Our dealers keep getting asked for an air cylinder without a rod, for packaging and assembly machines where there's no room for one to stick out. The body stays still and a carriage on top takes the customer's load, with no separate guide. I want the 32 mm size with 300 mm of stroke. That means 507 N at 6.3 bar before friction, and 456 N left at the carriage before the load adds friction of its own. It should run on 2 to 8 bar, reach 0.8 m/s, and stop 22 kg from that speed or 32 kg from 0.6 m/s without outside help. Standing still, the table has to take 6,600 N pressing down or pulling up, and 550 N sideways. Expect -25 to 60 °C and cardboard dust.

Keep it within 600 mm long and 70 x 70 mm in section, without fittings, and under 2.8 kg. Customers' plates use M6 screws at 60 and 120 mm spans, in rows 30 mm apart. Our feet need two M6 threads in each end, 40 mm apart and 22 mm above the underside. Hoses are G1/8, and a dealer must be able to connect both at one end. Ordinary round 4 mm position switches should clamp on anywhere along the stroke. Dealers will change seals themselves, with hand tools.

We'll make about 3,000 a year, and parts and labour should stay under 95 euros. We're a profile machining and assembly shop. We can't hone or grind anything this long, and there's nobody to lap parts to fit.

---

The thrust fixes the piston area: 507 N at 0.63 MPa needs 805 mm². The stop fixes the energy: 22 kg at 0.8 m/s carries 7.0 J, and 32 kg at 0.6 m/s carries 5.8 J. The table must also guide its load, so a large force has to pass from the outside of a pressurised tube to something inside or on top of it.

**Getting the force out of the tube**

A magnetic coupling would leave the tube closed. But stopping 7 J in 20 mm takes 352 N on average through the magnets, with a higher peak, and magnets can't carry 6,600 N of lift. The carriage would need a guide of its own. A size 15 rail and block is 24 mm high. Magnets and housing bring a 32 mm tube to about 50 mm across, so with the guide above or beside it the section grows to 74 mm, past the 70 mm limit. Miniature rails might fit, but two rails with blocks would eat too far into 95 euros.

So I slot the barrel and join piston and carriage by a web. Plain bearings on the barrel do the guiding. The price is play, which nobody can adjust out.

The slot needs a band inside to hold the air, and one outside against dust. With a round 32 mm bore, the edges of a 12 mm band seat would lie 16 - √(16² - 6²) = 1.2 mm below the crown, and the band would need a curved face. I use a flat oval, 38 x 24.6 mm. Its roof is flat for 13.4 mm, so a flat band closes it flush and the piston seals run straight across. The oval is also 7.4 mm lower. It puts the load face 37.6 mm above the piston's axis, where the round bore would put it at 41.3 mm.

The barrel is extruded 6063-T6, because one die can form the bore, band seat, two air ducts, screw ports and switch grooves along the whole length. Its section has about 1,170 mm² of metal, so 484 mm weigh 1.5 kg; in steel the same section would weigh over 4 kg. We can't hone it, so the bore stays as the die leaves it, to H12, and everything that seals there must be soft. That counts against a steel inner band, which can't settle into an unground seat as a soft one does. A polyurethane wedge, 12.2 mm wide in a 12 mm seat, is pressed home by the air. The profile is extruded closed, with a 2.2 mm bridge over the slot that holds the seat to size. The bridge is milled out 7 mm wide before hard anodising.

**Parting the bands and carrying the load**

The piston seals stand 74 mm either side of the carriage's centre, and the space between them is open to the air. Only there does the inner band leave its seat. It dips 8.5 mm under the web while the outer band rises 5.5 mm over it. An acetal ramp at each end of the web keeps the two apart. The outer band is 0.15 mm spring steel on an 80 mm radius, so its bending stress is 200,000 x 0.15 / 160, about 190 MPa. Two magnetic strips hold it down elsewhere.

Table, web and piston body are one 6061-T6 extrusion, which saves joints and labour. The web is 96 mm long and 4.4 mm thick. With its two 3 mm peg holes, a 6,600 N pull gives 6,600 / (90 x 4.4) = 17 MPa. The pull then goes through two oval tenons into moulded acetal heads, which bear on the bore with 0.15 mm a side at the closest.

Weight goes through two acetal strips under the table, each 158 x 6.6 mm: 6,600 / 2,086 = 3.2 MPa. They are moulded in three thicknesses, 0.1 mm apart, and the assembler picks the one that centres the heads. That replaces fitting by hand. Side load goes through thin strips on the web. About 89 x 1.9 mm of one touches the slot's wall, so 550 N gives 3.3 MPa.

**Stopping inside the length**

The stroke takes 300 of the 600 mm, and piston, caps and cushions share the rest. Two bought shock absorbers on top of the caps might fit, but at perhaps 15 euros each they would take a third of the 95 euros. So I put the cushions inside. A 9 mm spigot on each head enters a lip seal in the cap for the last 20 mm, and the trapped air leaves past a needle. The cushion must absorb 352 N of load and, at 8 bar, 644 N of thrust, on average, over 741 mm² of ring area: 1.34 MPa, or 13 bar. I estimate peaks up to 26 bar. At that pressure the cap is pushed off with 2.6 x 805 = 2,090 N, and the lower of the three M6 screws takes the most, 2,090 x 15.3 / 32.6 = 980 N.

The cushion seal floats, so it also works as a check valve when the piston starts back. A polyurethane bumper, 1.5 mm thick, takes the last touch.

Both caps are the same piece, turned round: slices of extruded 6061-T6, milled and drilled. The upper port feeds the cap's own chamber. The lower one feeds a barrel duct, and a riser in the other cap takes that air to the far chamber. Both hoses can therefore go to one end, and two plugs shut the spare ports. The narrowest drilling on the long route is the 4.5 mm riser. At 0.8 m/s the piston sweeps 0.64 litres a second, which is 40 m/s through it.

At 3,000 a year the small pieces with awkward shapes earn a mould: heads, ramps, strips, end pieces, seals and bumpers, with die-cast clamps and anchors for the bands. The wiper and inner band are cut from extruded profile, and the needle is turned. Screws, plugs, O-rings, snap rings, balls and magnets are bought. No cable or electronics come with it; a magnet in each head works the customer's switch.

**Putting it together**

The strips, ramps and heads go onto the carriage, and the inner band is threaded through. This unit slides into the barrel through a lead-in sleeve that guards the seal lips. The band anchors and fitted caps follow. One end of the inner band is clamped, the carriage is stroked, the band is drawn taut through the open slot, and the other end is clamped. The steel band, end pieces with their wipers, clamps and plugs come last. For new seals a dealer goes back the same way.

**What I can promise, and what I can't yet**

- Stroke: met, 300 mm between bumpers.
- Thrust: met, 507 N before friction. I estimate 25 N for the seals and 15 N for bands and wipers, leaving 467 N against 456 N; to be tested. If they take over 51 N, the seal lips must press less. Full thrust taken at the load face may cost another 40 N, but that is the load's own friction, which the 456 N leave out.
- 2 to 8 bar and -25 to 60 °C: to be tested. At 2 bar there are only 161 N, and I expect the cold inner band to take up to 50 N of them.
- 0.8 m/s and the two payloads: to be tested. Between half a turn and three turns of the needle I expect some bounce, so setting it needs care. If either payload has no setting that stops it cleanly, the cushions must be made longer, for which the 600 mm leave room.
- 6,600 N down: to be tested. The strips see only 3.2 MPa, but the barrel also bends between its feet. How far has to be worked out before release; clamps in the barrel's foot grooves can shorten the span.
- 6,600 N up: to be tested. I estimate 157 MPa at the tenon roots. In the barrel's 6063-T6, with a least yield of 170 MPa, this would be the thinnest margin of strength in the design. At 170 / 157 = 1.08 it would be too thin for a load that may hang from the table and fall on someone, so the carriage is extruded in 6061-T6, like the caps: its least yield of 240 MPa gives 240 / 157 = 1.5. That alloy is harder to extrude as a hollow profile, so the carriage costs more. The acetal heads carry the same pull, and their creep under a hanging load at 60 °C must be calculated before their mould is ordered.
- 550 N sideways: 3.3 MPa in the slot; the tilt it causes is to be tested.
- Size: met, 540 mm long, 62.1 mm high, and 59.2 mm wide over the plugs.
- Mass: met, 2.32 kg against 2.8 kg.
- Plate, feet, hose and switch interfaces: met in size, with both hoses at one end. The plate's M6 threads span 60 and 120 mm in rows 30 mm apart, the feet's are 40 mm apart and 22 mm up, the ports are G1/8, and the grooves have 4.3 mm seats for 4 mm switches. Whether the magnets work every switch through the barrel's wall is to be tested.
- Dust: wipers at both ends; to be tested. Some air will pass the inner band's edges, and only a leak test will say how much.
- Seal change with hand tools: to be tested. The kit needs the lead-in sleeve, thread lock and a spring balance, since the inner band is drawn taut with 14 N.
- 3,000 a year under 95 euros: not costed; that takes suppliers' prices and our own assembly time. The one-piece carriage, identical caps, plain bearings and unhoned extruded barrel serve it.

design.py (build123d, millimetres) builds the pieces and their assembly, and ends with product, the parts list, where each made piece names the folder of its shop programs. Its other words: bodies: what moves as one, the first standing still; joins: how the copies of a body hold; joints: a tree, each at 0 in the pose drawn; holds_by: the pair that keeps a setting, or hand, or load; flexible: thin and springy; stops: copies that meet at the end of a range; order: each copy with the way it comes from, and how far; show: about six seconds of the product at work; set: formed after fitting; bends: pressed aside as the other moves; in_place: wound, tied or threaded where it sits; yearly: how many are made in a year; spec: the ratings, loads, sizes and flows of such a product; drives: what moves each axis; tools: tool points with their payload; tolerances: datums, sizes and fits that matter, by piece. Part 1 of 2:

FILE: design.py
"""Rodless pneumatic cylinder: 32 mm bore as a flat oval, 300 mm stroke, slotted barrel shut by two bands."""
from math import cos, degrees, radians, sin, sqrt, tan

from build123d import *


# Whole cylinder
STROKE = 300
LENGTH = 240 + STROKE
WIDTH = 58
LOAD_FACE_Z = 62.1
CARRIAGE_X = -8  # where the carriage stands, from mid-stroke
LEAD_IN, EDGE = 0.5, 0.3  # chamfers

# Bore: 805 mm2, 507 N at 6.3 bar
AXIS_Z = 24.5
BORE_W, BORE_H = 38, 24.6
BORE_R = BORE_H / 2
OVAL_FLAT = BORE_W - BORE_H  # every oval of piston and cap has these straight sides
SEAT_Z = AXIS_Z + BORE_R
MOUTH_L, MOUTH_ANGLE = 1, 30  # lead-in for the seals

# Slot, with heights from the bore's roof. The inner band's seat is a shallow bevel, then a steep one that leads its lips into the throat.
# Above the throat a ledge holds the lips, and a gallery the band anchors. The slot strips run in the top, which is milled
SEAT_W, KNEE_W, KNEE_H, KNEE_R = 12, 8, 1, 2
THROAT_W, THROAT_FROM, THROAT_TO, LEDGE = 6, 2.2, 3.6, 0.6
GALLERY_W, GALLERY_TO, SLOT_W = 9.2, 5.7, 7

# Bands. Both are straight when free, and are drawn as the moving unit parts them.
# The inner one, of 50 Shore D, is a wedge that the air presses into its seat; its feather edges run out flush with the bore.
# Two thin lips snap over the ledges and draw it home: 0.07 N a mm hold it up without pressure, where it weighs 0.0003.
INNER_BAND_W, INNER_BAND_T, INNER_BAND_H = SEAT_W + 0.2, THROAT_FROM, 4.4
LIP_Y, LIP_T, LIP_CATCH, LIP_PRELOAD = THROAT_W / 2 - 0.2, 0.5, 0.45, 0.2  # 0.25 of the catch is left in the widest throat, when cold
CREST_Y, CREST_H = THROAT_W / 2 + LIP_CATCH, THROAT_TO + LIP_CATCH - LIP_PRELOAD
OUTER_BAND_W = 16
OUTER_BAND_T = 0.15  # hard-rolled, and so magnetic; 190 MPa in its bow
DIP_FROM, DIP_R, DIP_ANGLE = 73.5, 28, 32  # the inner band's way under the web
LIFT_FROM, LIFT_R, LIFT_ANGLE = 87, 80, 15  # the outer band's way over the web
INNER_BAND_IN, OUTER_BAND_IN = 12.5, 13.5  # how far each reaches into a cap
EYE_L, EYE_W = 8.6, 7.4  # the outer band's eyes take up its slack

# End cap, from its outer face
CAP_L, CAP_TOP_Z, CAP_FOOT_Z, CAP_EDGE = 28, 51.5, 0.3, 0.4
CAP_SCREWS = [(-14, 39.8), (14, 39.8), (0, 7.2)]
CAP_SCREW_L, CAP_SCREW_HOLE, CBORE_D, CBORE_DEPTH = 35, 6.6, 11, 6.5
FOOT_HOLES, FOOT_THREAD, FOOT_DRILL = [(-20, 22), (20, 22)], 10, 11.6
UPPER_PORT, LOWER_PORT = (18.5, AXIS_Z), (9.5, 9.5)  # G1/8 to ISO 228-1
G18_D, G18_PITCH, G18_CORE = 9.728, 0.907, 8.8
SPOT_D, SPOT_DEPTH = 17, 1.8
PORT_THREAD, UPPER_PORT_DEPTH, LOWER_PORT_DEPTH = 8.5, 10, 15  # from the spot face
SPIGOT_L, SPIGOT_R = 7, BORE_R - 0.2
SPIGOT_END = CAP_L + SPIGOT_L
CORD, CORD_GAP, CORD_GROOVE_W = 1.5, 1.2, 2  # all O-rings are squeezed by a fifth
BORE_RING_X, BORE_CORD, BORE_CORD_GAP, BORE_GROOVE_W = CAP_L + 3.5, 2, 1.6, 2.6
WELL_D, WELL_FLOOR = 11, 4  # takes the cushion spigot
GLAND_D, GLAND_W, GLAND_LIP_D, GLAND_LIP = 15, 4, 12.5, 1.2
GLAND_X = SPIGOT_END - GLAND_LIP - GLAND_W
CROSS_D, CROSS_END_Y = 6, 17  # upper port to well and riser
RISER_Y, RISER_D = 14.5, 4.5
BALL_D, BALL_SEAT_D, BALL_SEAT_DEPTH = 5, 4.93, 3.9
FEED_D, FEED_Z = 5, 8  # drillings to the ducts
BYPASS, BYPASS_D = (6, 32.5), 3  # chamber to needle
PEG_Y, PEG_HOLE_D, PEG_HOLE_DEPTH = 12.5, 6.6, 4  # for the bumper
UNDERCUT_D, UNDERCUT_LIP, UNDERCUT_W = 7.8, 1.5, 2  # takes its barbs
BAND_POCKET_W, BAND_POCKET_H, BAND_POCKET_DEPTH = 17, 5, 15  # the inner band can be drawn 2.5 further in
BAND_POCKET_TOP, BAND_POCKET_LEAD = AXIS_Z + SPIGOT_R + BAND_POCKET_H, 0.8
ANCHOR_SCREW_X, ANCHOR_SCREW_L = 17.5, 4  # M3, under the outer band
CLAMP_POCKET_X, CLAMP_POCKET_W, CLAMP_SCREW_X = 13.2, 21, 23.1
CLAMP_POCKET_R = 2.1
BOSS_D, BOSS_H = 7, 2.5  # the outer band's eye hooks over it

# Cushion needle and its seat
NEEDLE_AT = (7.1, 4)
RECESS_D, RECESS_Z, NEEDLE_HEAD_D = 8.6, 50.5, 5
# The bore is stepped: the O-ring, 6.6 across, passes the snap ring's groove untouched, and a rounded cone squeezes it into the seal bore
SNAP_BORE_D, NEEDLE_BORE_D, NEEDLE_BORE_Z, NEEDLE_TAP_Z, NEEDLE_SEAT_Z, ORIFICE_D = 7, 6, 40.1, 34.5, 31, 2
RING_LEAD_Z, RING_LEAD_ANGLE, RING_LEAD_TOP_R, RING_LEAD_END_R = 46.4, 20, 2.5, 1  # lead-in to ISO 3601-2
RING_LEAD_END_Z = RING_LEAD_Z - (SNAP_BORE_D - NEEDLE_BORE_D) / 2 / tan(radians(RING_LEAD_ANGLE))
ORIFICE_END_Z, NEEDLE_LEAD_D = 27, SNAP_BORE_D + 2 * LEAD_IN * tan(radians(MOUTH_ANGLE))
NEEDLE_THREAD_D, NEEDLE_PITCH, NEEDLE_TURNS, NEEDLE_PRESET = 5, 0.5, 3, 0.5  # opens from 0 to 1.6 mm2
SNAP_WIRE, SNAP_GAP, SNAP_GROOVE_D, SNAP_GROOVE_W, SNAP_TOP_Z = 0.8, 4, 7.8, 0.9, 49.5  # ring to DIN 7993 B for a 7 mm bore
# Heights on the needle, from where its cone meets the seat
NEEDLE_TIP, NEEDLE_CONE_TOP, NEEDLE_STEM_D, NEEDLE_TAPER = -2.5, 2.5, 3, 0.2
NEEDLE_THREAD_FROM, NEEDLE_THREAD_TO, NEEDLE_NECK_D = 4.3, 8.2, 4.2
COLLAR_D, COLLAR_EDGE, COLLAR_GROOVE_Z, SHANK_D = NEEDLE_BORE_D - 0.2, 0.1, 11.3, NEEDLE_BORE_D - 0.1  # the O-ring lies between collar and shank
RETAINER_D, RETAINER_H = SNAP_BORE_D - 0.2, 0.7  # the flange that meets the snap ring
COLLAR_FROM = NEEDLE_BORE_Z - NEEDLE_SEAT_Z + 0.2  # it lands before a forced cone can spoil the seat
RETAINER_TOP = SNAP_TOP_Z - SNAP_WIRE - NEEDLE_SEAT_Z - NEEDLE_TURNS * NEEDLE_PITCH
NEEDLE_TOP, NEEDLE_SLOT_W, NEEDLE_SLOT_DEPTH = 19, 1, 1.2

# Barrel
BARREL_L = LENGTH - 2 * CAP_L
INNER_BAND_L, OUTER_BAND_L = BARREL_L + 2 * INNER_BAND_IN, BARREL_L + 2 * OUTER_BAND_IN  # from end to end, as they lie
EYE_X = LENGTH / 2 - CLAMP_SCREW_X
BARREL_SIDE, BARREL_TOP_Z = WIDTH / 2 - 0.3, 45
BAND_BED_Z = BARREL_TOP_Z - 0.3
BAND_TOP_Z = BAND_BED_Z + OUTER_BAND_T
BARREL_THREAD = 17
DUCT_Y, DUCT_Z, DUCT_W, DUCT_H = 15.8, 7, 13, 7
DUCT_RECESS_W, DUCT_RECESS_H = DUCT_W + 3.6, DUCT_H + 3.6
FEEDS = [(-DUCT_Y, LOWER_PORT[0]), (RISER_Y, UPPER_PORT[0] - FEED_D / 2)]  # y of each drilling in a cap, and where it ends
HOLLOW_Y, HOLLOW_Z, HOLLOW_W, HOLLOW_H = 23.8, 22.5, 4, 16  # evens the side walls
MAGNET_STRIP_Y, MAGNET_STRIP_W, MAGNET_STRIP_T, MAGNET_STRIP_PLAY = 6.6, 2, 1.5, 0.2

# Corners (y, z, radius) of the half sections, from the underside to the top
SWITCH_AT, SWITCH_SEAT_D, SWITCH_WAY_D = (22.55, 39.1), 4.3, 4.4  # C-slot for a round 4 mm cylinder switch, and its way through the cap
SWITCH_GROOVE = [(23.4, 35.4, 0.6), (21.6, 38, 0), (23, 41.2, 0)]  # the round seat is cut out of these
BARREL_CORNERS = [
    (22, CAP_FOOT_Z, 0), (22.6, 0, 0), (BARREL_SIDE, 0, 0.6),
    (BARREL_SIDE, 3.8, 0.6), (26, 4.4, 0.8), (26, 8.6, 1), (BARREL_SIDE, 10.9, 1),  # groove for the foot clamps
    (BARREL_SIDE, 28, 4), (27.5, 35, 8), (25.2, 39.7, 0.3), (23.4, 39, 0), (25, 36.7, 0.4),
    *SWITCH_GROOVE, (19.2, BARREL_TOP_Z, 1.5),
    (OUTER_BAND_W / 2 + 0.5, BARREL_TOP_Z, 0), (OUTER_BAND_W / 2 + 0.5, BAND_BED_Z, 0)]  # bed of the outer band
SEAT_CORNERS = [(width / 2, SEAT_Z + height, radius) for width, height, radius in (
    (SEAT_W, 0, 0), (KNEE_W, KNEE_H, KNEE_R), (THROAT_W, THROAT_FROM, 0.5), (THROAT_W, THROAT_TO, 0.5),
    (THROAT_W + 2 * LEDGE, THROAT_TO + LEDGE, 0.4), (GALLERY_W, THROAT_TO + LEDGE, 0.4), (GALLERY_W, GALLERY_TO, 0.4))]
INNER_BAND_CORNERS = [
    (INNER_BAND_W / 2, 0, 0), (KNEE_W / 2, KNEE_H, KNEE_R), (THROAT_W / 2, INNER_BAND_T, 0), (LIP_Y, INNER_BAND_T, 0.15),
    (LIP_Y, CREST_H - 0.35, 0.2), (CREST_Y, CREST_H, 0.1), (CREST_Y, CREST_H + 0.2, 0.1), (THROAT_W / 2, INNER_BAND_H, 0.2),
    (LIP_Y - LIP_T, INNER_BAND_H, 0.2), (LIP_Y - LIP_T, INNER_BAND_T, 0.3)]
CAP_CORNERS = [(WIDTH / 2, CAP_FOOT_Z, 0.6), (WIDTH / 2, 33.4, 9), (26.5, 37.2, 0.5), *SWITCH_GROOVE[:2], (23.3, 41.1, 0), (13.3, CAP_TOP_Z, 1)]

# Carriage: table, web and piston body in one section
TABLE_L, TABLE_W, TABLE_UNDER_Z, TABLE_R = 163, 40, 47, 1.5
INNER_HOLE_X, OUTER_HOLE_X, HOLE_ROW_Y = 30, 60, 15
LOAD_HOLES = [(x, y) for y in (-HOLE_ROW_Y, HOLE_ROW_Y) for x in (-OUTER_HOLE_X, -INNER_HOLE_X, INNER_HOLE_X, OUTER_HOLE_X)]
LOAD_THREAD, LOAD_DRILL = 9, 10.6
RELIEF_W, RELIEF = 16.6, 0.3  # along the middle of the load face, so that the load bears on the two rows of holes
LATCH_HOLE_D, LATCH_FROM_END = 8, 6.2
RIM, REBATE, REBATE_R = 1, 1.2, 2.1  # the end piece's flange lies flush in the table's end
TABLE_CORNERS = [(TABLE_W / 2, TABLE_UNDER_Z, 1), (TABLE_W / 2, LOAD_FACE_Z, TABLE_R),
                 (RELIEF_W / 2, LOAD_FACE_Z, 0), (RELIEF_W / 2 - RELIEF, LOAD_FACE_Z - RELIEF, 0)]
WEB_L, WEB_T, WEB_ROOT_R = 96, 4.4, 3.5  # 0.8 clear of the throat; its root follows the band's seat
KEEL_Z, KEEL_W = 45.6, 20.4
TUNNEL_W, TUNNEL_Z = 17.6, 48.6  # for the outer band
GUIDE_W, GUIDE_Z, ROOF_Z = 21, 55.8, 58.6  # for the end pieces
SHELF_GAP, SHELF_T = 4.8, 1.2  # two shelves stop a latch that is pressed down after 1.15; it lets go at 0.8
BODY_R = BORE_R - 0.7
BODY_VOID_R, BODY_VOID_Z = 4, 21.7  # the void lies low: solid shoulders carry a pull on the table into the tenons
CHANNEL_W, CHANNEL_KNEE_Z, CHANNEL_TOP_W, CHANNEL_Z = 14, 29.5, 8.6, 33.6  # for the inner band
RIDGE_W, RIDGE_Z = 7, 19.7  # metal for the head screws
TENON_L, TENON_R, TENON_PLAY = 10.2, 9.15, 0.03  # a push fit
TENON_Z = AXIS_Z - TENON_PLAY  # no play below, where the screw draws the head up to it
GATE_RELIEF_D, GATE_RELIEF = 10, 0.4  # room in the shoulder for the scar of the head's gate
GATE_RELIEF_Y = OVAL_FLAT / 2 + TENON_R + 0.2 + GATE_RELIEF_D / 2
HEAD_SCREW_X, HEAD_SCREW_L, HEAD_SCREW_SUNK = 5.5, 8, 0.7

# Each strip is pressed into reamed holes by two pegs: a round one takes its drag, and one with two flats lets it grow with heat
PEG_PRESS, PEG_FLAT = 0.1, 0.35

# Bearing strip: it lies in a groove under each row of holes, with its pegs in the inner holes
STRIP_L, STRIP_W = 158, 6.6
STRIP_SUNK, STRIP_PLAY = 1, 0.25
STRIP_T = TABLE_UNDER_Z + STRIP_SUNK - BARREL_TOP_Z  # also moulded 0.1 thinner and thicker: the grade is picked that centres the heads in the barrel at hand
STRIP_HOLE_D, STRIP_PEG_BORE, STRIP_PEG_L = 5, 2.4, 3
STRIP_HOLES = [(x, y) for x, y in LOAD_HOLES if abs(x) == INNER_HOLE_X]

# Slot strip: one on each side of the web, so that no metal meets the slot
SLOT_STRIP_L, SLOT_STRIP_W, SLOT_STRIP_Z, SLOT_PLAY = 90, 3.6, 43.3, 0.15
SLOT_STRIP_T = (SLOT_W - WEB_T) / 2 - SLOT_PLAY
WEB_HOLE_D, SLOT_PEG_BORE, SLOT_PEG_L = 3, 1.3, 2

# Piston head, from the web's end and the bore's axis
HEAD_L, HEAD_R, HEAD_ROOM_R = 35.5, BORE_R - 0.15, TENON_R + TENON_PLAY
HEAD_WALL = HEAD_R - HEAD_ROOM_R
SEAL_X, SEAL_GROOVE_W, SEAL_ROOT_R, NOSE_R, GROOVE_FLARE = 26, 6.3, 8.3, 10.3, 0.2
WINDOW_W, WINDOW_L = INNER_BAND_W + 0.8, 17
LAND_W = 10  # carries the window's floor on, up to the band's seat
CUSHION_D, CUSHION_L, CUSHION_BORE, CUSHION_NOSE = 9, 26, 5, 2  # 20 mm of it work
MAGNET_D, MAGNET_L, MAGNET_AT, MAGNET_BOSS_D = 6, 6, (-11.6, 3.4), 8.6  # 4.5 mT in the switch groove
BOSS_CORES = [(5, MAGNET_AT), (3, (-11, 3))]  # diameter and place of the two steps that core the magnet's boss
MAGNET_X = TABLE_L / 2 - 20 - MAGNET_L / 2 - WEB_L / 2  # its middle is 20 from the table's end
DRAFT = 0.6

# Band ramp, from the same point
RAMP_T, RAMP_FORK, RAMP_PLAY = 3.2, 5, 0.2  # it runs between the inner band's lips
RAIL_W, RAIL_T, RAIL_ANGLE = 8, 1.2, 11  # under the outer band
BRIDGE_L, BRIDGE_W, BRIDGE_Z, BRIDGE_T = 3, 18.8, 9.7, 1.9

# Band anchor, from the cap's inner face and the inner band's back. A set screw presses the teeth of its tail into the band's end.
# Its tongue, held down by two wings in the gallery, backs the band over the bore ring and against the cushion's peak
ANCHOR_W, ANCHOR_PLAY, ANCHOR_H = 4, 0.1, 4.6
TAIL_L, TAIL_H, NOTCH_L, NOTCH_H = 13.5, 2, 3.6, 1.6
TEETH, TOOTH_FROM, TOOTH_PITCH, TOOTH_H = 4, -11.6, 1.6, 0.7  # with the band on the pocket's floor they bite 0.5
TONGUE_L, WING_FROM, WING_W, WING_T = 16, 3, GALLERY_W - 0.3, 1.1

# Sections (x, radius, corner radius) of the lip seals, lips toward the chamber
PISTON_SEAL_W = 5.5
PISTON_SEAL = [(0, 8.45, 0.3), (PISTON_SEAL_W, 7.9, 0), (PISTON_SEAL_W, 8.8, 0), (2.2, 9.8, 0.5),
               (2.2, 10.8, 0.5), (PISTON_SEAL_W, 11.9, 0), (PISTON_SEAL_W, 12.8, 0), (0, 12.2, 0.3)]
# The cushion seal floats, and so is a check valve. Cushion air presses its rim onto the gland's back wall.
# Supply air of 0.3 bar pushes it 0.7 forward onto its feet, and flows round it through 23 mm2
CUSHION_LIP_X, CUSHION_BODY_X, CUSHION_DISH, CUSHION_SEAL_R = 3.6, 1.8, 0.3, 6.9
CUSHION_SEAL = [(CUSHION_DISH, 5.1, 0.2), (CUSHION_LIP_X, 4.15, 0), (CUSHION_LIP_X, 4.75, 0), (CUSHION_BODY_X, 5.3, 0.3),
                (CUSHION_BODY_X, CUSHION_SEAL_R, 0), (0, CUSHION_SEAL_R, 0), (0, 6.2, 0), (CUSHION_DISH, 5.9, 0)]
FEET, FEET_W, FEET_X, FEET_FROM_R, FEET_TO_R = 6, 1.8, GLAND_W - 0.7, 6, GLAND_D / 2 - 0.25  # they also centre it

# Bumper
BUMPER_T = (LENGTH - STROKE - WEB_L) / 2 - HEAD_L - SPIGOT_END
BUMPER_WEB, BUMPER_RING_D, BUMPER_BORE, BUMPER_PAD_D = 1, 16.4, 11.6, 10
PEG = [(0, 1.75, 0), (0, 3.15, 0), (-1.7, 3.15, 0), (-1.7, 3.75, 0), (-2.1, 3.75, 0), (-3.4, 3, 0), (-3.4, 1.75, 0)]  # section (x, radius) of a hollow, barbed peg

# End piece, from the table's end and the barrel's top
PAD_T, PAD_W, PAD_BEVEL = 2, 31.5, 1.7
PAD_Z = 0.9
SHOE_W, SHOE_T, SHOE_TOP, SHOE_GAP = 10, 1.2, 9.2, 0.4  # holds the outer band down where its bow begins
TANG_L, TANG_PLAY, TANG_WINDOW_W, LATCH_L, LATCH_T = 20, 0.15, 10.6, 17, 1.5
BARB_H, BARB_RAMP, BARB_PLAY = 0.8, 3.5, 0.3
TANG_W = GUIDE_W - 4 * TANG_PLAY
FLANGE_W = TABLE_W - 2 * (RIM + TANG_PLAY)

# Wiper, from the same point: squeezed in behind the pad, it scrapes the outer band and the tracks of both bearing strips
WIPER_ROOT, WIPER_TOP, WIPER_SQUEEZE, WIPER_PRESS = 2.2, 8, 0.1, 0.4
WIPER = [(-REBATE, WIPER_TOP, 0.3), (-REBATE, WIPER_ROOT - 0.3, 0.3), (0.9, -WIPER_PRESS, 0), (1.2, 0.15, 0),
         (-0.4, WIPER_ROOT - 0.3, 0.2), (WIPER_SQUEEZE, WIPER_ROOT + 0.2, 0), (WIPER_SQUEEZE, WIPER_TOP, 0.3)]

# Band clamp, from its screw and the band's top
CLAMP_PLAY, CLAMP_NOSE, CLAMP_NOSE_Z, CLAMP_NOSE_R, CLAMP_FOOT, CLAMP_DRAFT = 0.25, 3.6, 1.7, 2, 0.8, 2
CLAMP_H = CAP_TOP_Z - BAND_TOP_Z
CLAMP_SCREW_L, CLAMP_HOLE_D, CLAMP_SINK_D = 10, 4.5, 8.4
CLAMP_ROOM = (-6.5, 4.1, 13, 2.8)  # from x, to x, width and depth of the hollow underside

# Port plug
PLUG_HEAD_D, PLUG_HEAD_H, PLUG_KEY = 15, 3, 5
PLUG_L, PLUG_GROOVE_D = 7, 13.6

STANDING = (Align.CENTER, Align.CENTER, Align.MIN)


def outline(corners):
    """A closed sketch through corners (u, v, radius)."""
    with BuildSketch() as sketch:
        Polygon(*[(u, v) for u, v, _ in corners], align=None)
        for u, v, radius in corners:
            if radius:
                fillet(sketch.vertices().sort_by_distance((u, v, 0))[0], radius)
    face = sketch.face()
    return Sketch([face if face.normal_at().Z > 0 else -face])


def symmetric(half):
    """The corners of a half section, followed by their mirror images."""
    return [*half, *[(-u, v, radius) for u, v, radius in reversed(half)]]


def oval(radius):
    """A flat oval that runs parallel to the bore's."""
    with BuildSketch() as sketch:
        SlotCenterToCenter(OVAL_FLAT, 2 * radius)
    return sketch.sketch


def round_oval(section, flat=OVAL_FLAT):
    """A section (x, radius) carried round a flat oval about the x axis."""
    start = Plane.XZ.offset(flat / 2) * section
    with BuildPart() as ring:
        extrude(start, amount=flat, dir=(0, 1, 0))
        revolve(start, Axis((0, -flat / 2, 0), (1, 0, 0)), 180)
        add(ring.part.rotate(Axis.X, 180))
    return ring.part


def drilled(d, depth, point=140):
    """A blind hole down from z = 0, ending in the drill's point."""
    tip = d / 2 / tan(radians(point / 2))
    with BuildPart() as hole:
        revolve(Plane.XZ * outline([(0, 0, 0), (0, -depth - tip, 0), (d / 2, -depth, 0), (d / 2, 0, 0)]), Axis.Z)
    return hole.part


def tapped(d, core, thread, depth, sink=0.3):
    """A blind tapped hole down from z = 0, with its countersink and its core hole."""
    with BuildPart() as hole:
        add(drilled(core, depth))
        revolve(Plane.XZ * outline([(0, 0, 0), (0, -thread, 0), (d / 2, -thread, 0), (d / 2, -sink, 0), (d / 2 + sink, 0, 0)]), Axis.Z)
    return hole.part


def bow(start, radius, angle):
    """Half the length of the level middle of a band's bow, and its height."""
    return start - 2 * radius * sin(radians(abs(angle))), 2 * radius * (1 - cos(radians(angle)))


def band_path(length, start, radius, angle):
    """The underside of a band: straight, with a bow through the moving unit (a positive angle lifts it)."""
    level, _ = bow(start, radius, angle)
    with BuildLine() as path:
        run = Line((-length / 2, 0), (CARRIAGE_X - start, 0))
        for turn, end in ((angle, CARRIAGE_X + level), (-angle, length / 2)):
            run = JernArc(run @ 1, run % 1, radius, turn)
            run = JernArc(run @ 1, run % 1, radius, -turn)
            run = Line(run @ 1, (end, (run @ 1).Y))
    return Plane.XZ * path.wire()


def facing(origin, out):
    """The place of a hole or screw: its z axis points out of the work."""
    return Plane(origin, z_dir=out).location


def with_switch_seats(corners, d):
    """A section with the round seat of a switch in each shoulder."""
    with BuildSketch() as section:
        add(outline(symmetric(corners)))
        for side in (-1, 1):
            centre = Vector(side * SWITCH_AT[0], SWITCH_AT[1])
            with Locations(Location(centre, 90 - side * 45)):
                Circle(d / 2, mode=Mode.SUBTRACT)
            fillet([corner for corner in section.vertices() if abs((corner.center() - centre).length - d / 2) < 1e-4], 0.3)
    return section.sketch


def barrel_section():
    """The barrel as it is extruded: a bridge over the gallery holds the band's seat to size."""
    with BuildSketch() as section:
        add(with_switch_seats(BARREL_CORNERS, SWITCH_SEAT_D))
        add(outline(symmetric(SEAT_CORNERS)), mode=Mode.SUBTRACT)
        with Locations((0, AXIS_Z)):
            add(oval(BORE_R), mode=Mode.SUBTRACT)
        with Locations((-DUCT_Y, DUCT_Z), (DUCT_Y, DUCT_Z)):
            SlotOverall(DUCT_W, DUCT_H, mode=Mode.SUBTRACT)
        with Locations((-HOLLOW_Y, HOLLOW_Z), (HOLLOW_Y, HOLLOW_Z)):
            SlotOverall(HOLLOW_H, HOLLOW_W, rotation=90, mode=Mode.SUBTRACT)
        with Locations((-MAGNET_STRIP_Y, BAND_BED_Z), (MAGNET_STRIP_Y, BAND_BED_Z)):
            Rectangle(MAGNET_STRIP_W + 2 * MAGNET_STRIP_PLAY, 2 * (MAGNET_STRIP_T + MAGNET_STRIP_PLAY), mode=Mode.SUBTRACT)
        with Locations(*CAP_SCREWS):
            Circle(5 / 2, mode=Mode.SUBTRACT)  # screw ports at the core size of M6
    return section.sketch


def make_barrel():
    face, flare = BARREL_L / 2, MOUTH_L * tan(radians(MOUTH_ANGLE))
    mouth = Pos(0, 0, AXIS_Z) * round_oval(outline([(face - 2 * MOUTH_L, 0, 0), (face - 2 * MOUTH_L, BORE_R - flare, 0), (face, BORE_R + flare, 0), (face, 0, 0)]))
    slot = [(SLOT_W / 2, SEAT_Z + GALLERY_TO, 0), (SLOT_W / 2, BAND_BED_Z - EDGE, 0), (SLOT_W / 2 + EDGE, BAND_BED_Z, 0)]
    with BuildPart() as barrel:
        extrude(Plane.YZ * barrel_section(), amount=face, both=True)
        extrude(Plane.YZ * outline(symmetric(slot)), amount=face, both=True, mode=Mode.SUBTRACT)
        with PolarLocations(0, 2):
            add(mouth, mode=Mode.SUBTRACT)
        with Locations(*[facing((end * face, y, z), (end, 0, 0)) for end in (-1, 1) for y, z in CAP_SCREWS]):
            add(tapped(6, 5, BARREL_THREAD, BARREL_THREAD + 1), mode=Mode.SUBTRACT)
    return barrel.part


def cap_section():
    return with_switch_seats(CAP_CORNERS, SWITCH_WAY_D)


def cap_rim(grow):
    """The cap's outline without its switch grooves, grown all round."""
    with BuildSketch() as rim:
        add(outline(symmetric([*CAP_CORNERS[:3], *CAP_CORNERS[-2:]])))
        offset(amount=grow)
    return rim.sketch


def make_end_cap():
    groove = [(BORE_RING_X - BORE_GROOVE_W / 2, SPIGOT_R, 0), (BORE_RING_X - BORE_GROOVE_W / 2, BORE_R - BORE_CORD_GAP, 0),
              (BORE_RING_X + BORE_GROOVE_W / 2, BORE_R - BORE_CORD_GAP, 0), (BORE_RING_X + BORE_GROOVE_W / 2, SPIGOT_R, 0)]
    spigot = [(CAP_L, 0, 0), (CAP_L, SPIGOT_R, 0), *groove, (SPIGOT_END - LEAD_IN, SPIGOT_R, 0), (SPIGOT_END, SPIGOT_R - LEAD_IN, 0), (SPIGOT_END, 0, 0)]
    well = [(WELL_FLOOR, 0, 0), (WELL_FLOOR, WELL_D / 2, 0), (GLAND_X, WELL_D / 2, 0), (GLAND_X, GLAND_D / 2, 0), (GLAND_X + GLAND_W, GLAND_D / 2, 0),
            (GLAND_X + GLAND_W, GLAND_LIP_D / 2, 0), (SPIGOT_END - LEAD_IN, GLAND_LIP_D / 2, 0), (SPIGOT_END, GLAND_LIP_D / 2 + LEAD_IN, 0), (SPIGOT_END, 0, 0)]
    seal_bore = [(0, RECESS_Z, 0), (NEEDLE_LEAD_D / 2, RECESS_Z, 0), (SNAP_BORE_D / 2, RECESS_Z - LEAD_IN, 0), (SNAP_BORE_D / 2, RING_LEAD_Z, RING_LEAD_TOP_R),
                 (NEEDLE_BORE_D / 2, RING_LEAD_END_Z, RING_LEAD_END_R), (NEEDLE_BORE_D / 2, NEEDLE_BORE_Z, 0), (0, NEEDLE_BORE_Z, 0)]
    steps = [(RECESS_D, CAP_TOP_Z, RECESS_Z), (NEEDLE_THREAD_D, NEEDLE_BORE_Z, NEEDLE_TAP_Z),
             (NEEDLE_THREAD_D - NEEDLE_PITCH, NEEDLE_TAP_Z, NEEDLE_SEAT_Z), (ORIFICE_D, NEEDLE_SEAT_Z, ORIFICE_END_Z),
             (SNAP_GROOVE_D, SNAP_TOP_Z, SNAP_TOP_Z - SNAP_GROOVE_W)]
    spot_y = -WIDTH / 2 + SPOT_DEPTH
    with BuildPart() as edge_break:  # round the outer face, past the switch grooves
        Box(2 * CAP_EDGE, 2 * WIDTH, 3 * CAP_TOP_Z)
        loft([Plane.YZ.offset(x) * cap_rim(x - CAP_EDGE) for x in (0, CAP_EDGE + 0.1)], mode=Mode.SUBTRACT)
    with BuildPart() as cap:
        extrude(Plane.YZ * cap_section(), amount=CAP_L)
        add(edge_break.part, mode=Mode.SUBTRACT)
        with Locations((0, 0, AXIS_Z)):
            add(round_oval(outline(spigot)))
        # Cushion well with the gland of its seal, and the bumper's holes
        revolve(Plane.XY.offset(AXIS_Z) * outline(well), Axis((0, 0, AXIS_Z), (1, 0, 0)), mode=Mode.SUBTRACT)
        with Locations(*[facing((SPIGOT_END, y, AXIS_Z), (1, 0, 0)) for y in (-PEG_Y, PEG_Y)]):
            add(drilled(PEG_HOLE_D, PEG_HOLE_DEPTH), mode=Mode.SUBTRACT)
            with Locations((0, 0, -UNDERCUT_LIP - UNDERCUT_W)):
                Cylinder(UNDERCUT_D / 2, UNDERCUT_W, align=STANDING, mode=Mode.SUBTRACT)
        # Cap screws and the feet's threads
        with Locations(*[facing((0, y, z), (-1, 0, 0)) for y, z in CAP_SCREWS]):
            CounterBoreHole(CAP_SCREW_HOLE / 2, CBORE_D / 2, CBORE_DEPTH, CAP_L)
        with Locations(*[facing((0, y, z), (-1, 0, 0)) for y, z in FOOT_HOLES]):
            add(tapped(6, 5, FOOT_THREAD, FOOT_DRILL), mode=Mode.SUBTRACT)
        # Ports: the upper one feeds this chamber, the lower one the duct to the other cap
        for (x, z), depth in ((UPPER_PORT, UPPER_PORT_DEPTH), (LOWER_PORT, LOWER_PORT_DEPTH)):
            with Locations(facing((x, spot_y, z), (0, -1, 0))):
                Cylinder(SPOT_D / 2, SPOT_DEPTH, align=STANDING, mode=Mode.SUBTRACT)
                add(tapped(G18_D, G18_CORE, PORT_THREAD, depth, sink=0), mode=Mode.SUBTRACT)
        with Locations(facing((UPPER_PORT[0], spot_y, AXIS_Z), (0, -1, 0))):
            add(drilled(CROSS_D, CROSS_END_Y - spot_y), mode=Mode.SUBTRACT)
        with BuildSketch(Plane.YZ.offset(CAP_L)):
            with Locations((-DUCT_Y, DUCT_Z), (DUCT_Y, DUCT_Z)):
                SlotOverall(DUCT_RECESS_W, DUCT_RECESS_H)
        extrude(amount=-CORD_GAP, mode=Mode.SUBTRACT)
        for y, x in FEEDS:
            with Locations(facing((CAP_L, y, FEED_Z), (1, 0, 0))):
                add(drilled(FEED_D, CAP_L - x), mode=Mode.SUBTRACT)
        with Locations(facing((UPPER_PORT[0], RISER_Y, CAP_FOOT_Z), (0, 0, -1))):
            add(drilled(RISER_D, AXIS_Z - CAP_FOOT_Z), mode=Mode.SUBTRACT)
            CounterSinkHole(BALL_SEAT_D / 2, BALL_SEAT_D / 2 + EDGE, BALL_SEAT_DEPTH, 90)
        # Needle valve, and the way to it from the chamber
        revolve(Pos(*NEEDLE_AT) * (Plane.XZ * outline(seal_bore)), Axis((*NEEDLE_AT, 0), (0, 0, 1)), mode=Mode.SUBTRACT)
        for d, top, bottom in steps:
            with Locations((*NEEDLE_AT, bottom)):
                Cylinder(d / 2, top - bottom, align=STANDING, mode=Mode.SUBTRACT)
        with Locations(facing((SPIGOT_END, *BYPASS), (1, 0, 0))):
            add(drilled(BYPASS_D, SPIGOT_END - NEEDLE_AT[0]), mode=Mode.SUBTRACT)
        # Anchors of the two bands
        with BuildSketch(Plane.YZ.offset(CAP_L)):
            with Locations((0, BAND_POCKET_TOP - BAND_POCKET_H / 2)):
                SlotOverall(BAND_POCKET_W, BAND_POCKET_H)
        extrude(amount=-BAND_POCKET_DEPTH, mode=Mode.SUBTRACT)
        with Locations((CAP_L, 0, BAND_POCKET_TOP - BAND_POCKET_LEAD)):
            add(round_oval(outline([(0, 0, 0), (0, 2 * BAND_POCKET_LEAD, 0), (-2 * BAND_POCKET_LEAD, 0, 0)]), KNEE_W), mode=Mode.SUBTRACT)
        with BuildSketch(Plane.XY.offset(BAND_BED_Z)):
            with Locations((CLAMP_POCKET_X, 0)):
                RectangleRounded(CAP_L, CLAMP_POCKET_W, CLAMP_POCKET_R, align=(Align.MIN, Align.CENTER))
        extrude(amount=CAP_TOP_Z - BAND_BED_Z, mode=Mode.SUBTRACT)
        with Locations((CLAMP_SCREW_X, 0, BAND_BED_Z)):
            Cylinder(BOSS_D / 2, BOSS_H, align=STANDING)
        for x, d in ((CLAMP_SCREW_X, 4), (ANCHOR_SCREW_X, 3)):  # M4 and M3, through the pocket's roof
            with Locations((x, 0, BAND_POCKET_TOP)):
                Cylinder(d / 2, CAP_TOP_Z - BAND_POCKET_TOP, align=STANDING, mode=Mode.SUBTRACT)
    return cap.part


def carriage_section():
    inner, outer = (HOLE_ROW_Y + side * (STRIP_W / 2 + STRIP_PLAY) for side in (-1, 1))
    table = [(WEB_T / 2, AXIS_Z + BODY_R, 0), (WEB_T / 2, KEEL_Z, 0.5), (KEEL_W / 2, KEEL_Z, 0.5), (inner, TABLE_UNDER_Z, 0.5),
             (inner, TABLE_UNDER_Z + STRIP_SUNK, 0.25), (outer, TABLE_UNDER_Z + STRIP_SUNK, 0.25), (outer, TABLE_UNDER_Z, 0.4), *TABLE_CORNERS]
    tunnel = [(TUNNEL_W / 2, TUNNEL_Z, 0.5), (TUNNEL_W / 2, GUIDE_Z - SHELF_T, 0.4), (SHELF_GAP / 2, GUIDE_Z - SHELF_T, 0.4), (SHELF_GAP / 2, GUIDE_Z, 0.3),
              (GUIDE_W / 2, GUIDE_Z, 0.3), (GUIDE_W / 2, ROOF_Z, 0.3)]
    with BuildSketch() as void:
        with Locations((0, BODY_VOID_Z)):
            add(oval(BODY_VOID_R))
        add(outline(symmetric([(CHANNEL_W / 2, BODY_VOID_Z, 0), (CHANNEL_W / 2, CHANNEL_KNEE_Z, 1), (CHANNEL_TOP_W / 2, CHANNEL_Z, 1)])))
        fillet([void.vertices().sort_by_distance((y, BODY_VOID_Z + BODY_VOID_R, 0))[0] for y in (-CHANNEL_W / 2, CHANNEL_W / 2)], 1)
        with Locations((0, RIDGE_Z)):
            RectangleRounded(RIDGE_W, BODY_VOID_R, 1, align=(Align.CENTER, Align.MAX), mode=Mode.SUBTRACT)
    with BuildSketch() as section:
        add(outline(symmetric(table)))
        with Locations((0, AXIS_Z)):
            add(oval(BODY_R))
        fillet([section.vertices().sort_by_distance((y, AXIS_Z + BODY_R, 0))[0] for y in (-WEB_T / 2, WEB_T / 2)], WEB_ROOT_R)
        add(outline(symmetric(tunnel)), mode=Mode.SUBTRACT)
        add(void.sketch, mode=Mode.SUBTRACT)
    return section.sketch


def make_carriage():
    web_end, tenon_end = WEB_L / 2, WEB_L / 2 + TENON_L
    tenon = [(web_end, 0, 0), (web_end, TENON_R, 0), (tenon_end - LEAD_IN, TENON_R, 0), (tenon_end, TENON_R - LEAD_IN, 0), (tenon_end, 0, 0)]
    outward = (Align.MIN, Align.CENTER, Align.MIN)
    with BuildPart() as end_cut:  # all but the table and a tenon for the head, open on top for the inner band
        with Locations((web_end, 0, 0)):
            Box(TABLE_L / 2, WIDTH, TABLE_UNDER_Z, align=outward)
            Box(TABLE_L / 2, TUNNEL_W, TUNNEL_Z + 1, align=outward)
        with Locations((0, 0, TENON_Z)):
            add(round_oval(outline(tenon)), mode=Mode.SUBTRACT)
        with Locations((web_end, 0, AXIS_Z)):
            Box(TABLE_L / 2, CHANNEL_W, BORE_R, align=outward)
        with Locations(facing((web_end - GATE_RELIEF, GATE_RELIEF_Y, AXIS_Z), (1, 0, 0))):
            Cylinder(GATE_RELIEF_D / 2, GATE_RELIEF, align=STANDING)
        extrude(Plane.YZ.offset(TABLE_L / 2) * outline(symmetric([(TABLE_W / 2 - RIM, KEEL_Z, 0), (TABLE_W / 2 - RIM, LOAD_FACE_Z - RIM, REBATE_R)])), amount=-REBATE)
    with BuildPart() as table:
        extrude(Plane.YZ * outline(symmetric(TABLE_CORNERS)), amount=TABLE_L / 2, dir=(1, 0, 0))
        chamfer(table.edges().group_by(Axis.X)[-1], EDGE)
    with BuildPart() as edge_break:  # round the table's end
        with Locations((TABLE_L / 2, 0, TABLE_UNDER_Z)):
            Box(2 * EDGE, WIDTH, LOAD_FACE_Z, align=STANDING)
        add(table.part, mode=Mode.SUBTRACT)
    with BuildPart() as carriage:
        extrude(Plane.YZ * carriage_section(), amount=TABLE_L / 2, both=True)
        with PolarLocations(0, 2):
            add(end_cut.part, mode=Mode.SUBTRACT)
            add(edge_break.part, mode=Mode.SUBTRACT)
        with Locations(*[(x, y, LOAD_FACE_Z) for x, y in LOAD_HOLES]):
            add(tapped(6, 5, LOAD_THREAD, LOAD_DRILL, sink=0.4), mode=Mode.SUBTRACT)
        with Locations(*[(x, y, TABLE_UNDER_Z) for x, y in STRIP_HOLES]):
            Cylinder(STRIP_HOLE_D / 2, LOAD_FACE_Z - TABLE_UNDER_Z, align=STANDING, mode=Mode.SUBTRACT)  # the M6 core hole runs through
        with Locations(*[facing((end * INNER_HOLE_X, 0, SLOT_STRIP_Z), (0, -1, 0)) for end in (-1, 1)]):
            Cylinder(WEB_HOLE_D / 2, SLOT_W, mode=Mode.SUBTRACT)
        with Locations(*[(end * (TABLE_L / 2 - LATCH_FROM_END), 0, LOAD_FACE_Z - RELIEF) for end in (-1, 1)]):
            CounterSinkHole(LATCH_HOLE_D / 2, LATCH_HOLE_D / 2 + EDGE, LOAD_FACE_Z - RELIEF - ROOF_Z, 90)
        with Locations(*[(end * (web_end + HEAD_SCREW_X), 0, TENON_Z - TENON_R) for end in (-1, 1)]):
            Hole(3 / 2, TENON_R)  # M3
    return carriage.part


def head_room():
    """The hollow of a piston head: a parallel seat for the tenon, and draft beyond it."""
    slope = tan(radians(DRAFT))
    shoulder, front, neck = SEAL_X - HEAD_WALL, HEAD_L - HEAD_WALL, SEAL_ROOT_R - HEAD_WALL
    with BuildPart() as room:
        add(round_oval(outline([
            (0, 0, 0), (0, HEAD_ROOM_R + EDGE + 0.1, 0), (LEAD_IN, HEAD_ROOM_R, 0), (TENON_L, HEAD_ROOM_R, 0),
            (shoulder, HEAD_ROOM_R - slope * (shoulder - TENON_L), 0.8), (shoulder, neck, 1),
            (front, neck - slope * (front - shoulder), 0.8), (front, 0, 0)])))
        with Locations(facing((MAGNET_X, *MAGNET_AT), (1, 0, 0))):
            Cone(MAGNET_BOSS_D / 2, MAGNET_BOSS_D / 2 + slope * (front - MAGNET_X), front - MAGNET_X, align=STANDING, mode=Mode.SUBTRACT)
            Cone(MAGNET_D / 2 + 0.05 + slope * MAGNET_L, MAGNET_D / 2 + 0.05, MAGNET_L, align=STANDING)  # the tenon shuts the magnet in
        for (d, at), end in zip(BOSS_CORES, (shoulder - 1, front - 1)):
            with Locations(facing((MAGNET_X, *at), (1, 0, 0))):
                Cone(d / 2, d / 2 - slope * (end - MAGNET_X), end - MAGNET_X, align=STANDING)
    return room.part


def make_piston_head():
    slope, tip = tan(radians(DRAFT)), HEAD_L + CUSHION_L
    groove_end = SEAL_X + SEAL_GROOVE_W
    shell = [(0, 0, 0), (0, HEAD_R, 0), (SEAL_X - GROOVE_FLARE, HEAD_R, 0.4), (SEAL_X, SEAL_ROOT_R, 0.3), (groove_end, SEAL_ROOT_R, 0.3),
             (groove_end + GROOVE_FLARE / 2, NOSE_R, 0.3), (HEAD_L - 1, NOSE_R, 0), (HEAD_L, NOSE_R - 1, 0), (HEAD_L, 0, 0)]
    spigot = [(HEAD_L, CUSHION_BORE / 2 - slope * CUSHION_L, 0), (HEAD_L, CUSHION_D / 2 + 0.6, 0), (HEAD_L + 0.6, CUSHION_D / 2, 0.6),
              (tip - CUSHION_NOSE, CUSHION_D / 2 - slope * (CUSHION_L - CUSHION_NOSE), 2), (tip, CUSHION_D / 2 - 1, 0.3), (tip, CUSHION_BORE / 2, 0)]
    with BuildPart() as head:
        add(round_oval(outline(shell)))
        revolve(outline(spigot), Axis.X)
        add(head_room(), mode=Mode.SUBTRACT)
        # Window for the inner band: its floor and the land lift the band right into its seat
        with Locations((WINDOW_L, 0, HEAD_R - 1)):
            Box(DIP_FROM - WEB_L / 2 - WINDOW_L - 0.2, LAND_W, BORE_R - HEAD_R + 1, align=(Align.MIN, Align.CENTER, Align.MIN))
        with BuildSketch(Plane.XZ):
            with Locations((0, SEAL_ROOT_R)):
                Rectangle(DIP_FROM - WEB_L / 2, BORE_R, align=(Align.MIN, Align.MIN))
            with Locations((DIP_FROM - WEB_L / 2, BORE_R - DIP_R)):
                Circle(DIP_R, mode=Mode.SUBTRACT)
            with Locations((0, SEAL_ROOT_R)):
                Rectangle(WINDOW_L, BORE_R, align=(Align.MIN, Align.MIN))
        extrude(amount=WINDOW_W / 2, both=True, mode=Mode.SUBTRACT)
        Box(2 * (BRIDGE_L + RAMP_PLAY), BRIDGE_W + 2 * RAMP_PLAY, BORE_R, align=STANDING, mode=Mode.SUBTRACT)
        with Locations(facing((HEAD_SCREW_X, 0, HEAD_SCREW_SUNK - HEAD_R), (0, 0, -1))):
            CounterSinkHole(3.4 / 2, 6.72 / 2, HEAD_WALL, 90)  # for M3 to ISO 10642
    return head.part


def make_band_ramp():
    dip_level, dip = bow(DIP_FROM, DIP_R, DIP_ANGLE)
    lift_level, lift = bow(LIFT_FROM, LIFT_R, LIFT_ANGLE)
    top_z, bottom_z = BAND_BED_Z + lift - AXIS_Z, BORE_R - dip + INNER_BAND_T
    fork_top, fork_bottom = TUNNEL_Z - AXIS_Z + RAMP_PLAY, CHANNEL_Z - AXIS_Z - RAMP_PLAY
    with BuildPart() as ramp:
        with BuildSketch(Plane.XZ):
            with BuildLine():
                upper = JernArc((lift_level - WEB_L / 2, top_z), (1, 0), LIFT_R, -LIFT_ANGLE)
                lower = JernArc((dip_level - WEB_L / 2, bottom_z), (1, 0), DIP_R - INNER_BAND_T, DIP_ANGLE)
                Spline(lower @ 1, upper @ 1, tangents=(lower % 1, -(upper % 1)))
                Polyline(upper @ 0, (-RAMP_FORK, top_z), (-RAMP_FORK, fork_top + 0.4), (1 - RAMP_FORK, fork_top), (0, fork_top), (0, fork_bottom),
                         (1 - RAMP_FORK, fork_bottom), (-RAMP_FORK, fork_bottom - 0.4), lower @ 0)
            make_face()
        extrude(amount=RAMP_T / 2, both=True)
        with BuildSketch(Plane.XZ):  # the rail
            with BuildLine():
                over, under = (JernArc((lift_level - WEB_L / 2, top_z - t), (1, 0), LIFT_R - t, -RAIL_ANGLE) for t in (0, RAIL_T))
                Line(over @ 0, under @ 0)
                Line(over @ 1, under @ 1)
            make_face()
        extrude(amount=RAIL_W / 2, both=True)
        # The bridge lies in the head's notch, which traps the ramp
        with BuildSketch(Plane.XZ.offset(RAMP_T / 2)):
            with Locations((0, BRIDGE_Z)):
                Rectangle(BRIDGE_L, BRIDGE_T, align=(Align.MIN, Align.MIN))
        wing = extrude(amount=(BRIDGE_W - RAMP_T) / 2, taper=DRAFT)
        mirror(wing, Plane.XZ)
    return ramp.part


def make_band_anchor():
    notch = ANCHOR_SCREW_X - CAP_L
    teeth = [corner for x in (TOOTH_FROM + k * TOOTH_PITCH for k in range(TEETH))  # steep toward the band's end, so that its pull digs them in
             for corner in ((x - 0.1, ANCHOR_PLAY, 0), (x, -TOOTH_H, 0), (x + 0.3, -TOOTH_H, 0), (x + TOOTH_PITCH - 0.5, ANCHOR_PLAY, 0))]
    side_view = [(-TAIL_L, ANCHOR_PLAY, 0.4), *teeth, (TONGUE_L, ANCHOR_PLAY, 1), (TONGUE_L, ANCHOR_H, 1), (0, ANCHOR_H, 0.4), (0, TAIL_H, 0.5),
                 (notch + NOTCH_L / 2, TAIL_H, 0), (notch + NOTCH_L / 2, NOTCH_H, 0), (notch - NOTCH_L / 2, NOTCH_H, 0), (notch - NOTCH_L / 2, TAIL_H, 0),
                 (-TAIL_L, TAIL_H, 0.6)]
    with BuildPart() as anchor:
        extrude(Plane.XZ * outline(side_view), amount=ANCHOR_W / 2, both=True)
        with BuildSketch(Plane.XZ.offset(ANCHOR_W / 2)):
            with Locations((WING_FROM, GALLERY_TO - INNER_BAND_T - ANCHOR_PLAY)):
                RectangleRounded(TONGUE_L - WING_FROM - 1, WING_T, 0.4, align=(Align.MIN, Align.MAX))
        wing = extrude(amount=(WING_W - ANCHOR_W) / 2, taper=DRAFT)
        mirror(wing, Plane.XZ)
        fillet([edge for face in anchor.faces().filter_by(Plane.XZ) for wire in face.inner_wires() for edge in wire.edges()], 0.3)
    return anchor.part


def make_piston_seal():
    with BuildPart() as seal:
        add(round_oval(outline(PISTON_SEAL)))
    return seal.part


def make_cushion_seal():
    with BuildPart() as seal:
        revolve(outline(CUSHION_SEAL), Axis.X)
        with BuildSketch(Plane.YZ.offset(CUSHION_DISH)):
            with PolarLocations(FEET_FROM_R, FEET):
                RectangleRounded(FEET_TO_R - FEET_FROM_R, FEET_W, 0.3, align=(Align.MIN, Align.CENTER))
        extrude(amount=FEET_X - CUSHION_DISH)
    return seal.part


def make_bumper():
    with BuildPart() as peg:
        revolve(outline(PEG), Axis.X)
    with BuildPart() as bumper:
        with BuildSketch(Plane.YZ):
            SlotCenterToCenter(2 * PEG_Y, BUMPER_PAD_D)
            Circle(BUMPER_RING_D / 2)
            Circle(BUMPER_BORE / 2, mode=Mode.SUBTRACT)
        extrude(amount=BUMPER_WEB)
        with BuildSketch(Plane.YZ):  # two pads, so that the air reaches the whole piston at the stop
            with GridLocations(2 * PEG_Y, 0, 2, 1):
                Circle(BUMPER_PAD_D / 2)
        extrude(amount=BUMPER_T)
        with GridLocations(0, 2 * PEG_Y, 1, 2):
            add(peg.part)
    return bumper.part

def pegged_strip(length, width, thickness, hole_d, peg_bore, peg_l):
    peg_r = (hole_d + PEG_PRESS) / 2
    with BuildPart() as strip:
        Box(length, width, thickness, align=STANDING)
        chamfer(strip.edges().filter_by(Axis.Y).group_by(Axis.Z)[0], LEAD_IN)  # rides up on the grease
        with BuildSketch(Plane.XY.offset(thickness)):
            with GridLocations(2 * INNER_HOLE_X, 0, 2, 1):
                Circle(peg_r)
                Circle(peg_bore / 2, mode=Mode.SUBTRACT)
        extrude(amount=peg_l)
        chamfer(strip.edges().group_by(Axis.Z)[-1].group_by(SortBy.RADIUS)[-1], EDGE)
        with Locations(*[(INNER_HOLE_X + side * peg_r, 0, thickness) for side in (-1, 1)]):
            Box(2 * PEG_FLAT * hole_d / STRIP_HOLE_D, width, peg_l, align=STANDING, mode=Mode.SUBTRACT)
    return strip.part


def make_bearing_strip():
    return pegged_strip(STRIP_L, STRIP_W, STRIP_T, STRIP_HOLE_D, STRIP_PEG_BORE, STRIP_PEG_L)


def make_slot_strip():
    return pegged_strip(SLOT_STRIP_L, SLOT_STRIP_W, SLOT_STRIP_T, WEB_HOLE_D, SLOT_PEG_BORE, SLOT_PEG_L)


def pad_back():
    """Corners (x, z) of the end piece's pad, where it hoods the wiper."""
    return [(0, WIPER_TOP, 0), (tan(radians(DRAFT)) * (WIPER_TOP - WIPER_ROOT), WIPER_ROOT, 0), (WIPER_ROOT - PAD_Z, PAD_Z, 0)]


def make_end_piece():
    top = LOAD_FACE_Z - RIM - TANG_PLAY - BARREL_TOP_Z
    tang_z, tang_top = GUIDE_Z - BARREL_TOP_Z + TANG_PLAY, ROOF_Z - BARREL_TOP_Z - TANG_PLAY
    barb_r, slope, sole = LATCH_HOLE_D / 2 - BARB_PLAY, tan(radians(DRAFT)), BAND_TOP_Z + SHOE_GAP - BARREL_TOP_Z
    side_view = [(PAD_T, PAD_Z, 0), (PAD_T, top, 0), (slope * (top - tang_top) - REBATE, top, 0), (-REBATE, tang_top, 0), (-REBATE, SHOE_TOP, 0),
                 (-REBATE - SHOE_T, SHOE_TOP, 0), (slope * SHOE_TOP - REBATE - SHOE_T, sole, 0.4), (-slope * WIPER_TOP - REBATE, sole, 0.4),
                 (-REBATE, WIPER_TOP, 0), *pad_back()]
    with BuildPart() as piece:
        extrude(Plane.YZ * outline(symmetric([(FLANGE_W / 2, WIPER_TOP, 0), (FLANGE_W / 2, top, REBATE_R)])), amount=-REBATE)
        loft([Plane.YZ.offset(x) * outline(symmetric([(PAD_W / 2 - inset, PAD_Z, 0), (PAD_W / 2 - inset, top - inset, 0)]))
              for x, inset in ((0, 0), (PAD_T, PAD_BEVEL))])
        # The shoe; the wiper stands in the slot between it and the pad
        extrude(Plane.YZ.offset(-REBATE) * outline(symmetric([(SHOE_W / 2 - slope * SHOE_TOP, sole, 0.4), (SHOE_W / 2, SHOE_TOP, 0)])), amount=-SHOE_T)
        extrude(Plane.XZ * outline(side_view), amount=TABLE_W, both=True, mode=Mode.INTERSECT)
        # Tang in the table's guide, with a latch that snaps into the table's hole
        with BuildSketch(Plane.XY.offset(tang_z)):
            add(outline([(x, y, r) for y, x, r in symmetric([(TANG_W / 2, -REBATE, 0), (TANG_W / 2, -TANG_L, 2)])]))
            RectangleRounded(2 * LATCH_L, TANG_WINDOW_W, 0.6, mode=Mode.SUBTRACT)
        extrude(amount=tang_top - tang_z)
        with BuildSketch(Plane.XY.offset(tang_top - LATCH_T)) as latch:
            with Locations((-LATCH_FROM_END, 0)):
                Circle(barb_r)
                Rectangle(TANG_L - LATCH_FROM_END, 2 * barb_r, align=(Align.MAX, Align.CENTER))
            with Locations((-LATCH_L, 0)):
                Rectangle(TANG_L - LATCH_L, TANG_WINDOW_W, align=(Align.MAX, Align.CENTER))
            fillet([latch.vertices().sort_by_distance((-LATCH_L, y, 0))[0] for y in (-barb_r, barb_r)], 0.6)
        extrude(amount=LATCH_T)
        with BuildPart():  # the barb, with its lead-in
            with Locations((-LATCH_FROM_END, 0, tang_top)):
                Cylinder(barb_r, BARB_H, align=STANDING)
            split(bisect_by=Plane((-LATCH_FROM_END - BARB_RAMP / 2, 0, tang_top), z_dir=(BARB_H, 0, -BARB_RAMP)))
    return piece.part


def make_wiper():
    with BuildPart() as wiper:
        extrude(Plane.YZ * outline(WIPER), amount=FLANGE_W / 2, both=True)
    return wiper.part


def inner_band_section():
    return outline(symmetric(INNER_BAND_CORNERS))


def make_inner_band():
    with BuildPart() as band:
        with BuildSketch(Plane.YZ.offset(-INNER_BAND_L / 2)):
            add(inner_band_section())
        sweep(path=band_path(INNER_BAND_L, DIP_FROM, DIP_R, -DIP_ANGLE))
    return band.part


def make_outer_band():
    with BuildPart() as band:
        with BuildSketch(Plane.YZ.offset(-OUTER_BAND_L / 2)):
            Rectangle(OUTER_BAND_W, OUTER_BAND_T, align=(Align.CENTER, Align.MIN))
        sweep(path=band_path(OUTER_BAND_L, LIFT_FROM, LIFT_R, LIFT_ANGLE))
        with BuildSketch():
            with GridLocations(2 * EYE_X, 0, 2, 1):
                SlotOverall(EYE_L, EYE_W)
        extrude(amount=OUTER_BAND_T, mode=Mode.SUBTRACT)
    return band.part


def make_band_clamp():
    back, front = CLAMP_POCKET_X + CLAMP_PLAY - CLAMP_SCREW_X, CAP_L - CLAMP_SCREW_X
    half, nose = CLAMP_POCKET_W / 2 - CLAMP_PLAY, CAP_L - CLAMP_SCREW_X + CLAMP_NOSE
    room_from, room_to, room_w, room_depth = CLAMP_ROOM
    plan = lambda end, r: outline([(back, -half, CLAMP_POCKET_R), (end, -half, r), (end, half, r), (back, half, CLAMP_POCKET_R)])
    with BuildPart() as clamp:
        extrude(plan(front, 0), amount=CLAMP_FOOT)
        extrude(Plane.XY.offset(CLAMP_FOOT) * plan(nose, CLAMP_NOSE_R), amount=CLAMP_H - CLAMP_FOOT, taper=CLAMP_DRAFT)
        split(bisect_by=Plane((front, 0, CLAMP_H), z_dir=(CLAMP_NOSE_Z - CLAMP_H, 0, -CLAMP_NOSE)))
        with BuildSketch():
            with Locations((room_from, 0)):
                RectangleRounded(room_to - room_from, room_w, 2, align=(Align.MIN, Align.CENTER))
        extrude(amount=room_depth, taper=3 * CLAMP_DRAFT, mode=Mode.SUBTRACT)
        fillet(clamp.faces().filter_by(Plane.XY).sort_by(Axis.Z)[-2].edges(), 0.8)
        with Locations((0, 0, CLAMP_H)):
            CounterSinkHole(CLAMP_HOLE_D / 2, CLAMP_SINK_D / 2, CLAMP_H, 90)  # for M4 to DIN 965
    return clamp.part


def needle_profile():
    """Corners (radius, z) of the cushion needle, from its tip to its head."""
    cone = lambda z: ORIFICE_D / 2 + NEEDLE_TAPER * z
    thread, neck, collar, head = NEEDLE_THREAD_D / 2, NEEDLE_NECK_D / 2, COLLAR_D / 2, NEEDLE_HEAD_D / 2
    root, groove = NEEDLE_BORE_D / 2 - CORD_GAP, CORD_GROOVE_W / 2
    shank, retainer, under = SHANK_D / 2, RETAINER_D / 2, RETAINER_TOP - RETAINER_H
    return [(0, NEEDLE_TIP), (cone(NEEDLE_TIP), NEEDLE_TIP), (NEEDLE_STEM_D / 2, NEEDLE_CONE_TOP), (NEEDLE_STEM_D / 2, NEEDLE_THREAD_FROM),
            (neck, NEEDLE_THREAD_FROM), (thread, NEEDLE_THREAD_FROM + 0.4), (thread, NEEDLE_THREAD_TO), (neck, NEEDLE_THREAD_TO), (neck, COLLAR_FROM),
            (collar - COLLAR_EDGE, COLLAR_FROM), (collar, COLLAR_FROM + COLLAR_EDGE), (collar, COLLAR_GROOVE_Z - groove), (root, COLLAR_GROOVE_Z - groove),
            (root, COLLAR_GROOVE_Z + groove), (shank, COLLAR_GROOVE_Z + groove), (shank, under - (retainer - shank)), (retainer, under),
            (retainer, RETAINER_TOP), (head, RETAINER_TOP), (head, NEEDLE_TOP), (0, NEEDLE_TOP)]


def make_cushion_needle():
    with BuildPart() as needle:
        revolve(Plane.XZ * outline([(r, z, 0) for r, z in needle_profile()]), Axis.Z)
        with Locations((0, 0, NEEDLE_TOP)):
            Box(RETAINER_D, NEEDLE_SLOT_W, 2 * NEEDLE_SLOT_DEPTH, mode=Mode.SUBTRACT)
    return needle.part


# Bought parts


def hex_socket(key, depth):
    with BuildPart() as socket:
        with BuildSketch():
            RegularPolygon(key / 2, 6, major_radius=False)
        extrude(amount=-depth)
    return socket.part


def make_cap_screw():
    with BuildPart() as screw:
        revolve(Plane.XZ * outline([(0, -CAP_SCREW_L, 0), (2.4, -CAP_SCREW_L, 0), (3, 0.6 - CAP_SCREW_L, 0), (3, 0, 0), (5, 0, 0),
                                    (5, 5.4, 0), (4.5, 6, 0), (0, 6, 0)]), Axis.Z)
        with Locations((0, 0, 6)):
            add(hex_socket(5, 3.3), mode=Mode.SUBTRACT)
    return screw.part


def make_clamp_screw():
    """DIN 965 M4, with a hexalobular socket T20."""
    with BuildPart() as screw:
        revolve(Plane.XZ * outline([(0, -CLAMP_SCREW_L, 0), (1.6, -CLAMP_SCREW_L, 0), (2, 0.4 - CLAMP_SCREW_L, 0), (2, -2.2, 0),
                                    (3.75, -0.45, 0), (3.75, 0, 0), (0, 0, 0)]), Axis.Z)
        with BuildSketch():
            Circle(3.95 / 2)
            with PolarLocations(2.85 / 2 + 0.72, 6):
                Circle(0.72, mode=Mode.SUBTRACT)
        extrude(amount=-1.4, mode=Mode.SUBTRACT)
    return screw.part


def make_head_screw():
    with BuildPart() as screw:
        revolve(Plane.XZ * outline([(0, -HEAD_SCREW_L, 0), (1.2, -HEAD_SCREW_L, 0), (1.5, 0.3 - HEAD_SCREW_L, 0), (1.5, -1.86, 0),
                                    (3.36, 0, 0), (0, 0, 0)]), Axis.Z)
        add(hex_socket(2, 1.3), mode=Mode.SUBTRACT)
    return screw.part


def make_anchor_screw():
    with BuildPart() as screw:
        revolve(Plane.XZ * outline([(0, -ANCHOR_SCREW_L, 0), (1.15, -ANCHOR_SCREW_L, 0), (1.5, 0.35 - ANCHOR_SCREW_L, 0), (1.5, 0, 0), (0, 0, 0)]), Axis.Z)
        add(hex_socket(1.5, 1.5), mode=Mode.SUBTRACT)
    return screw.part
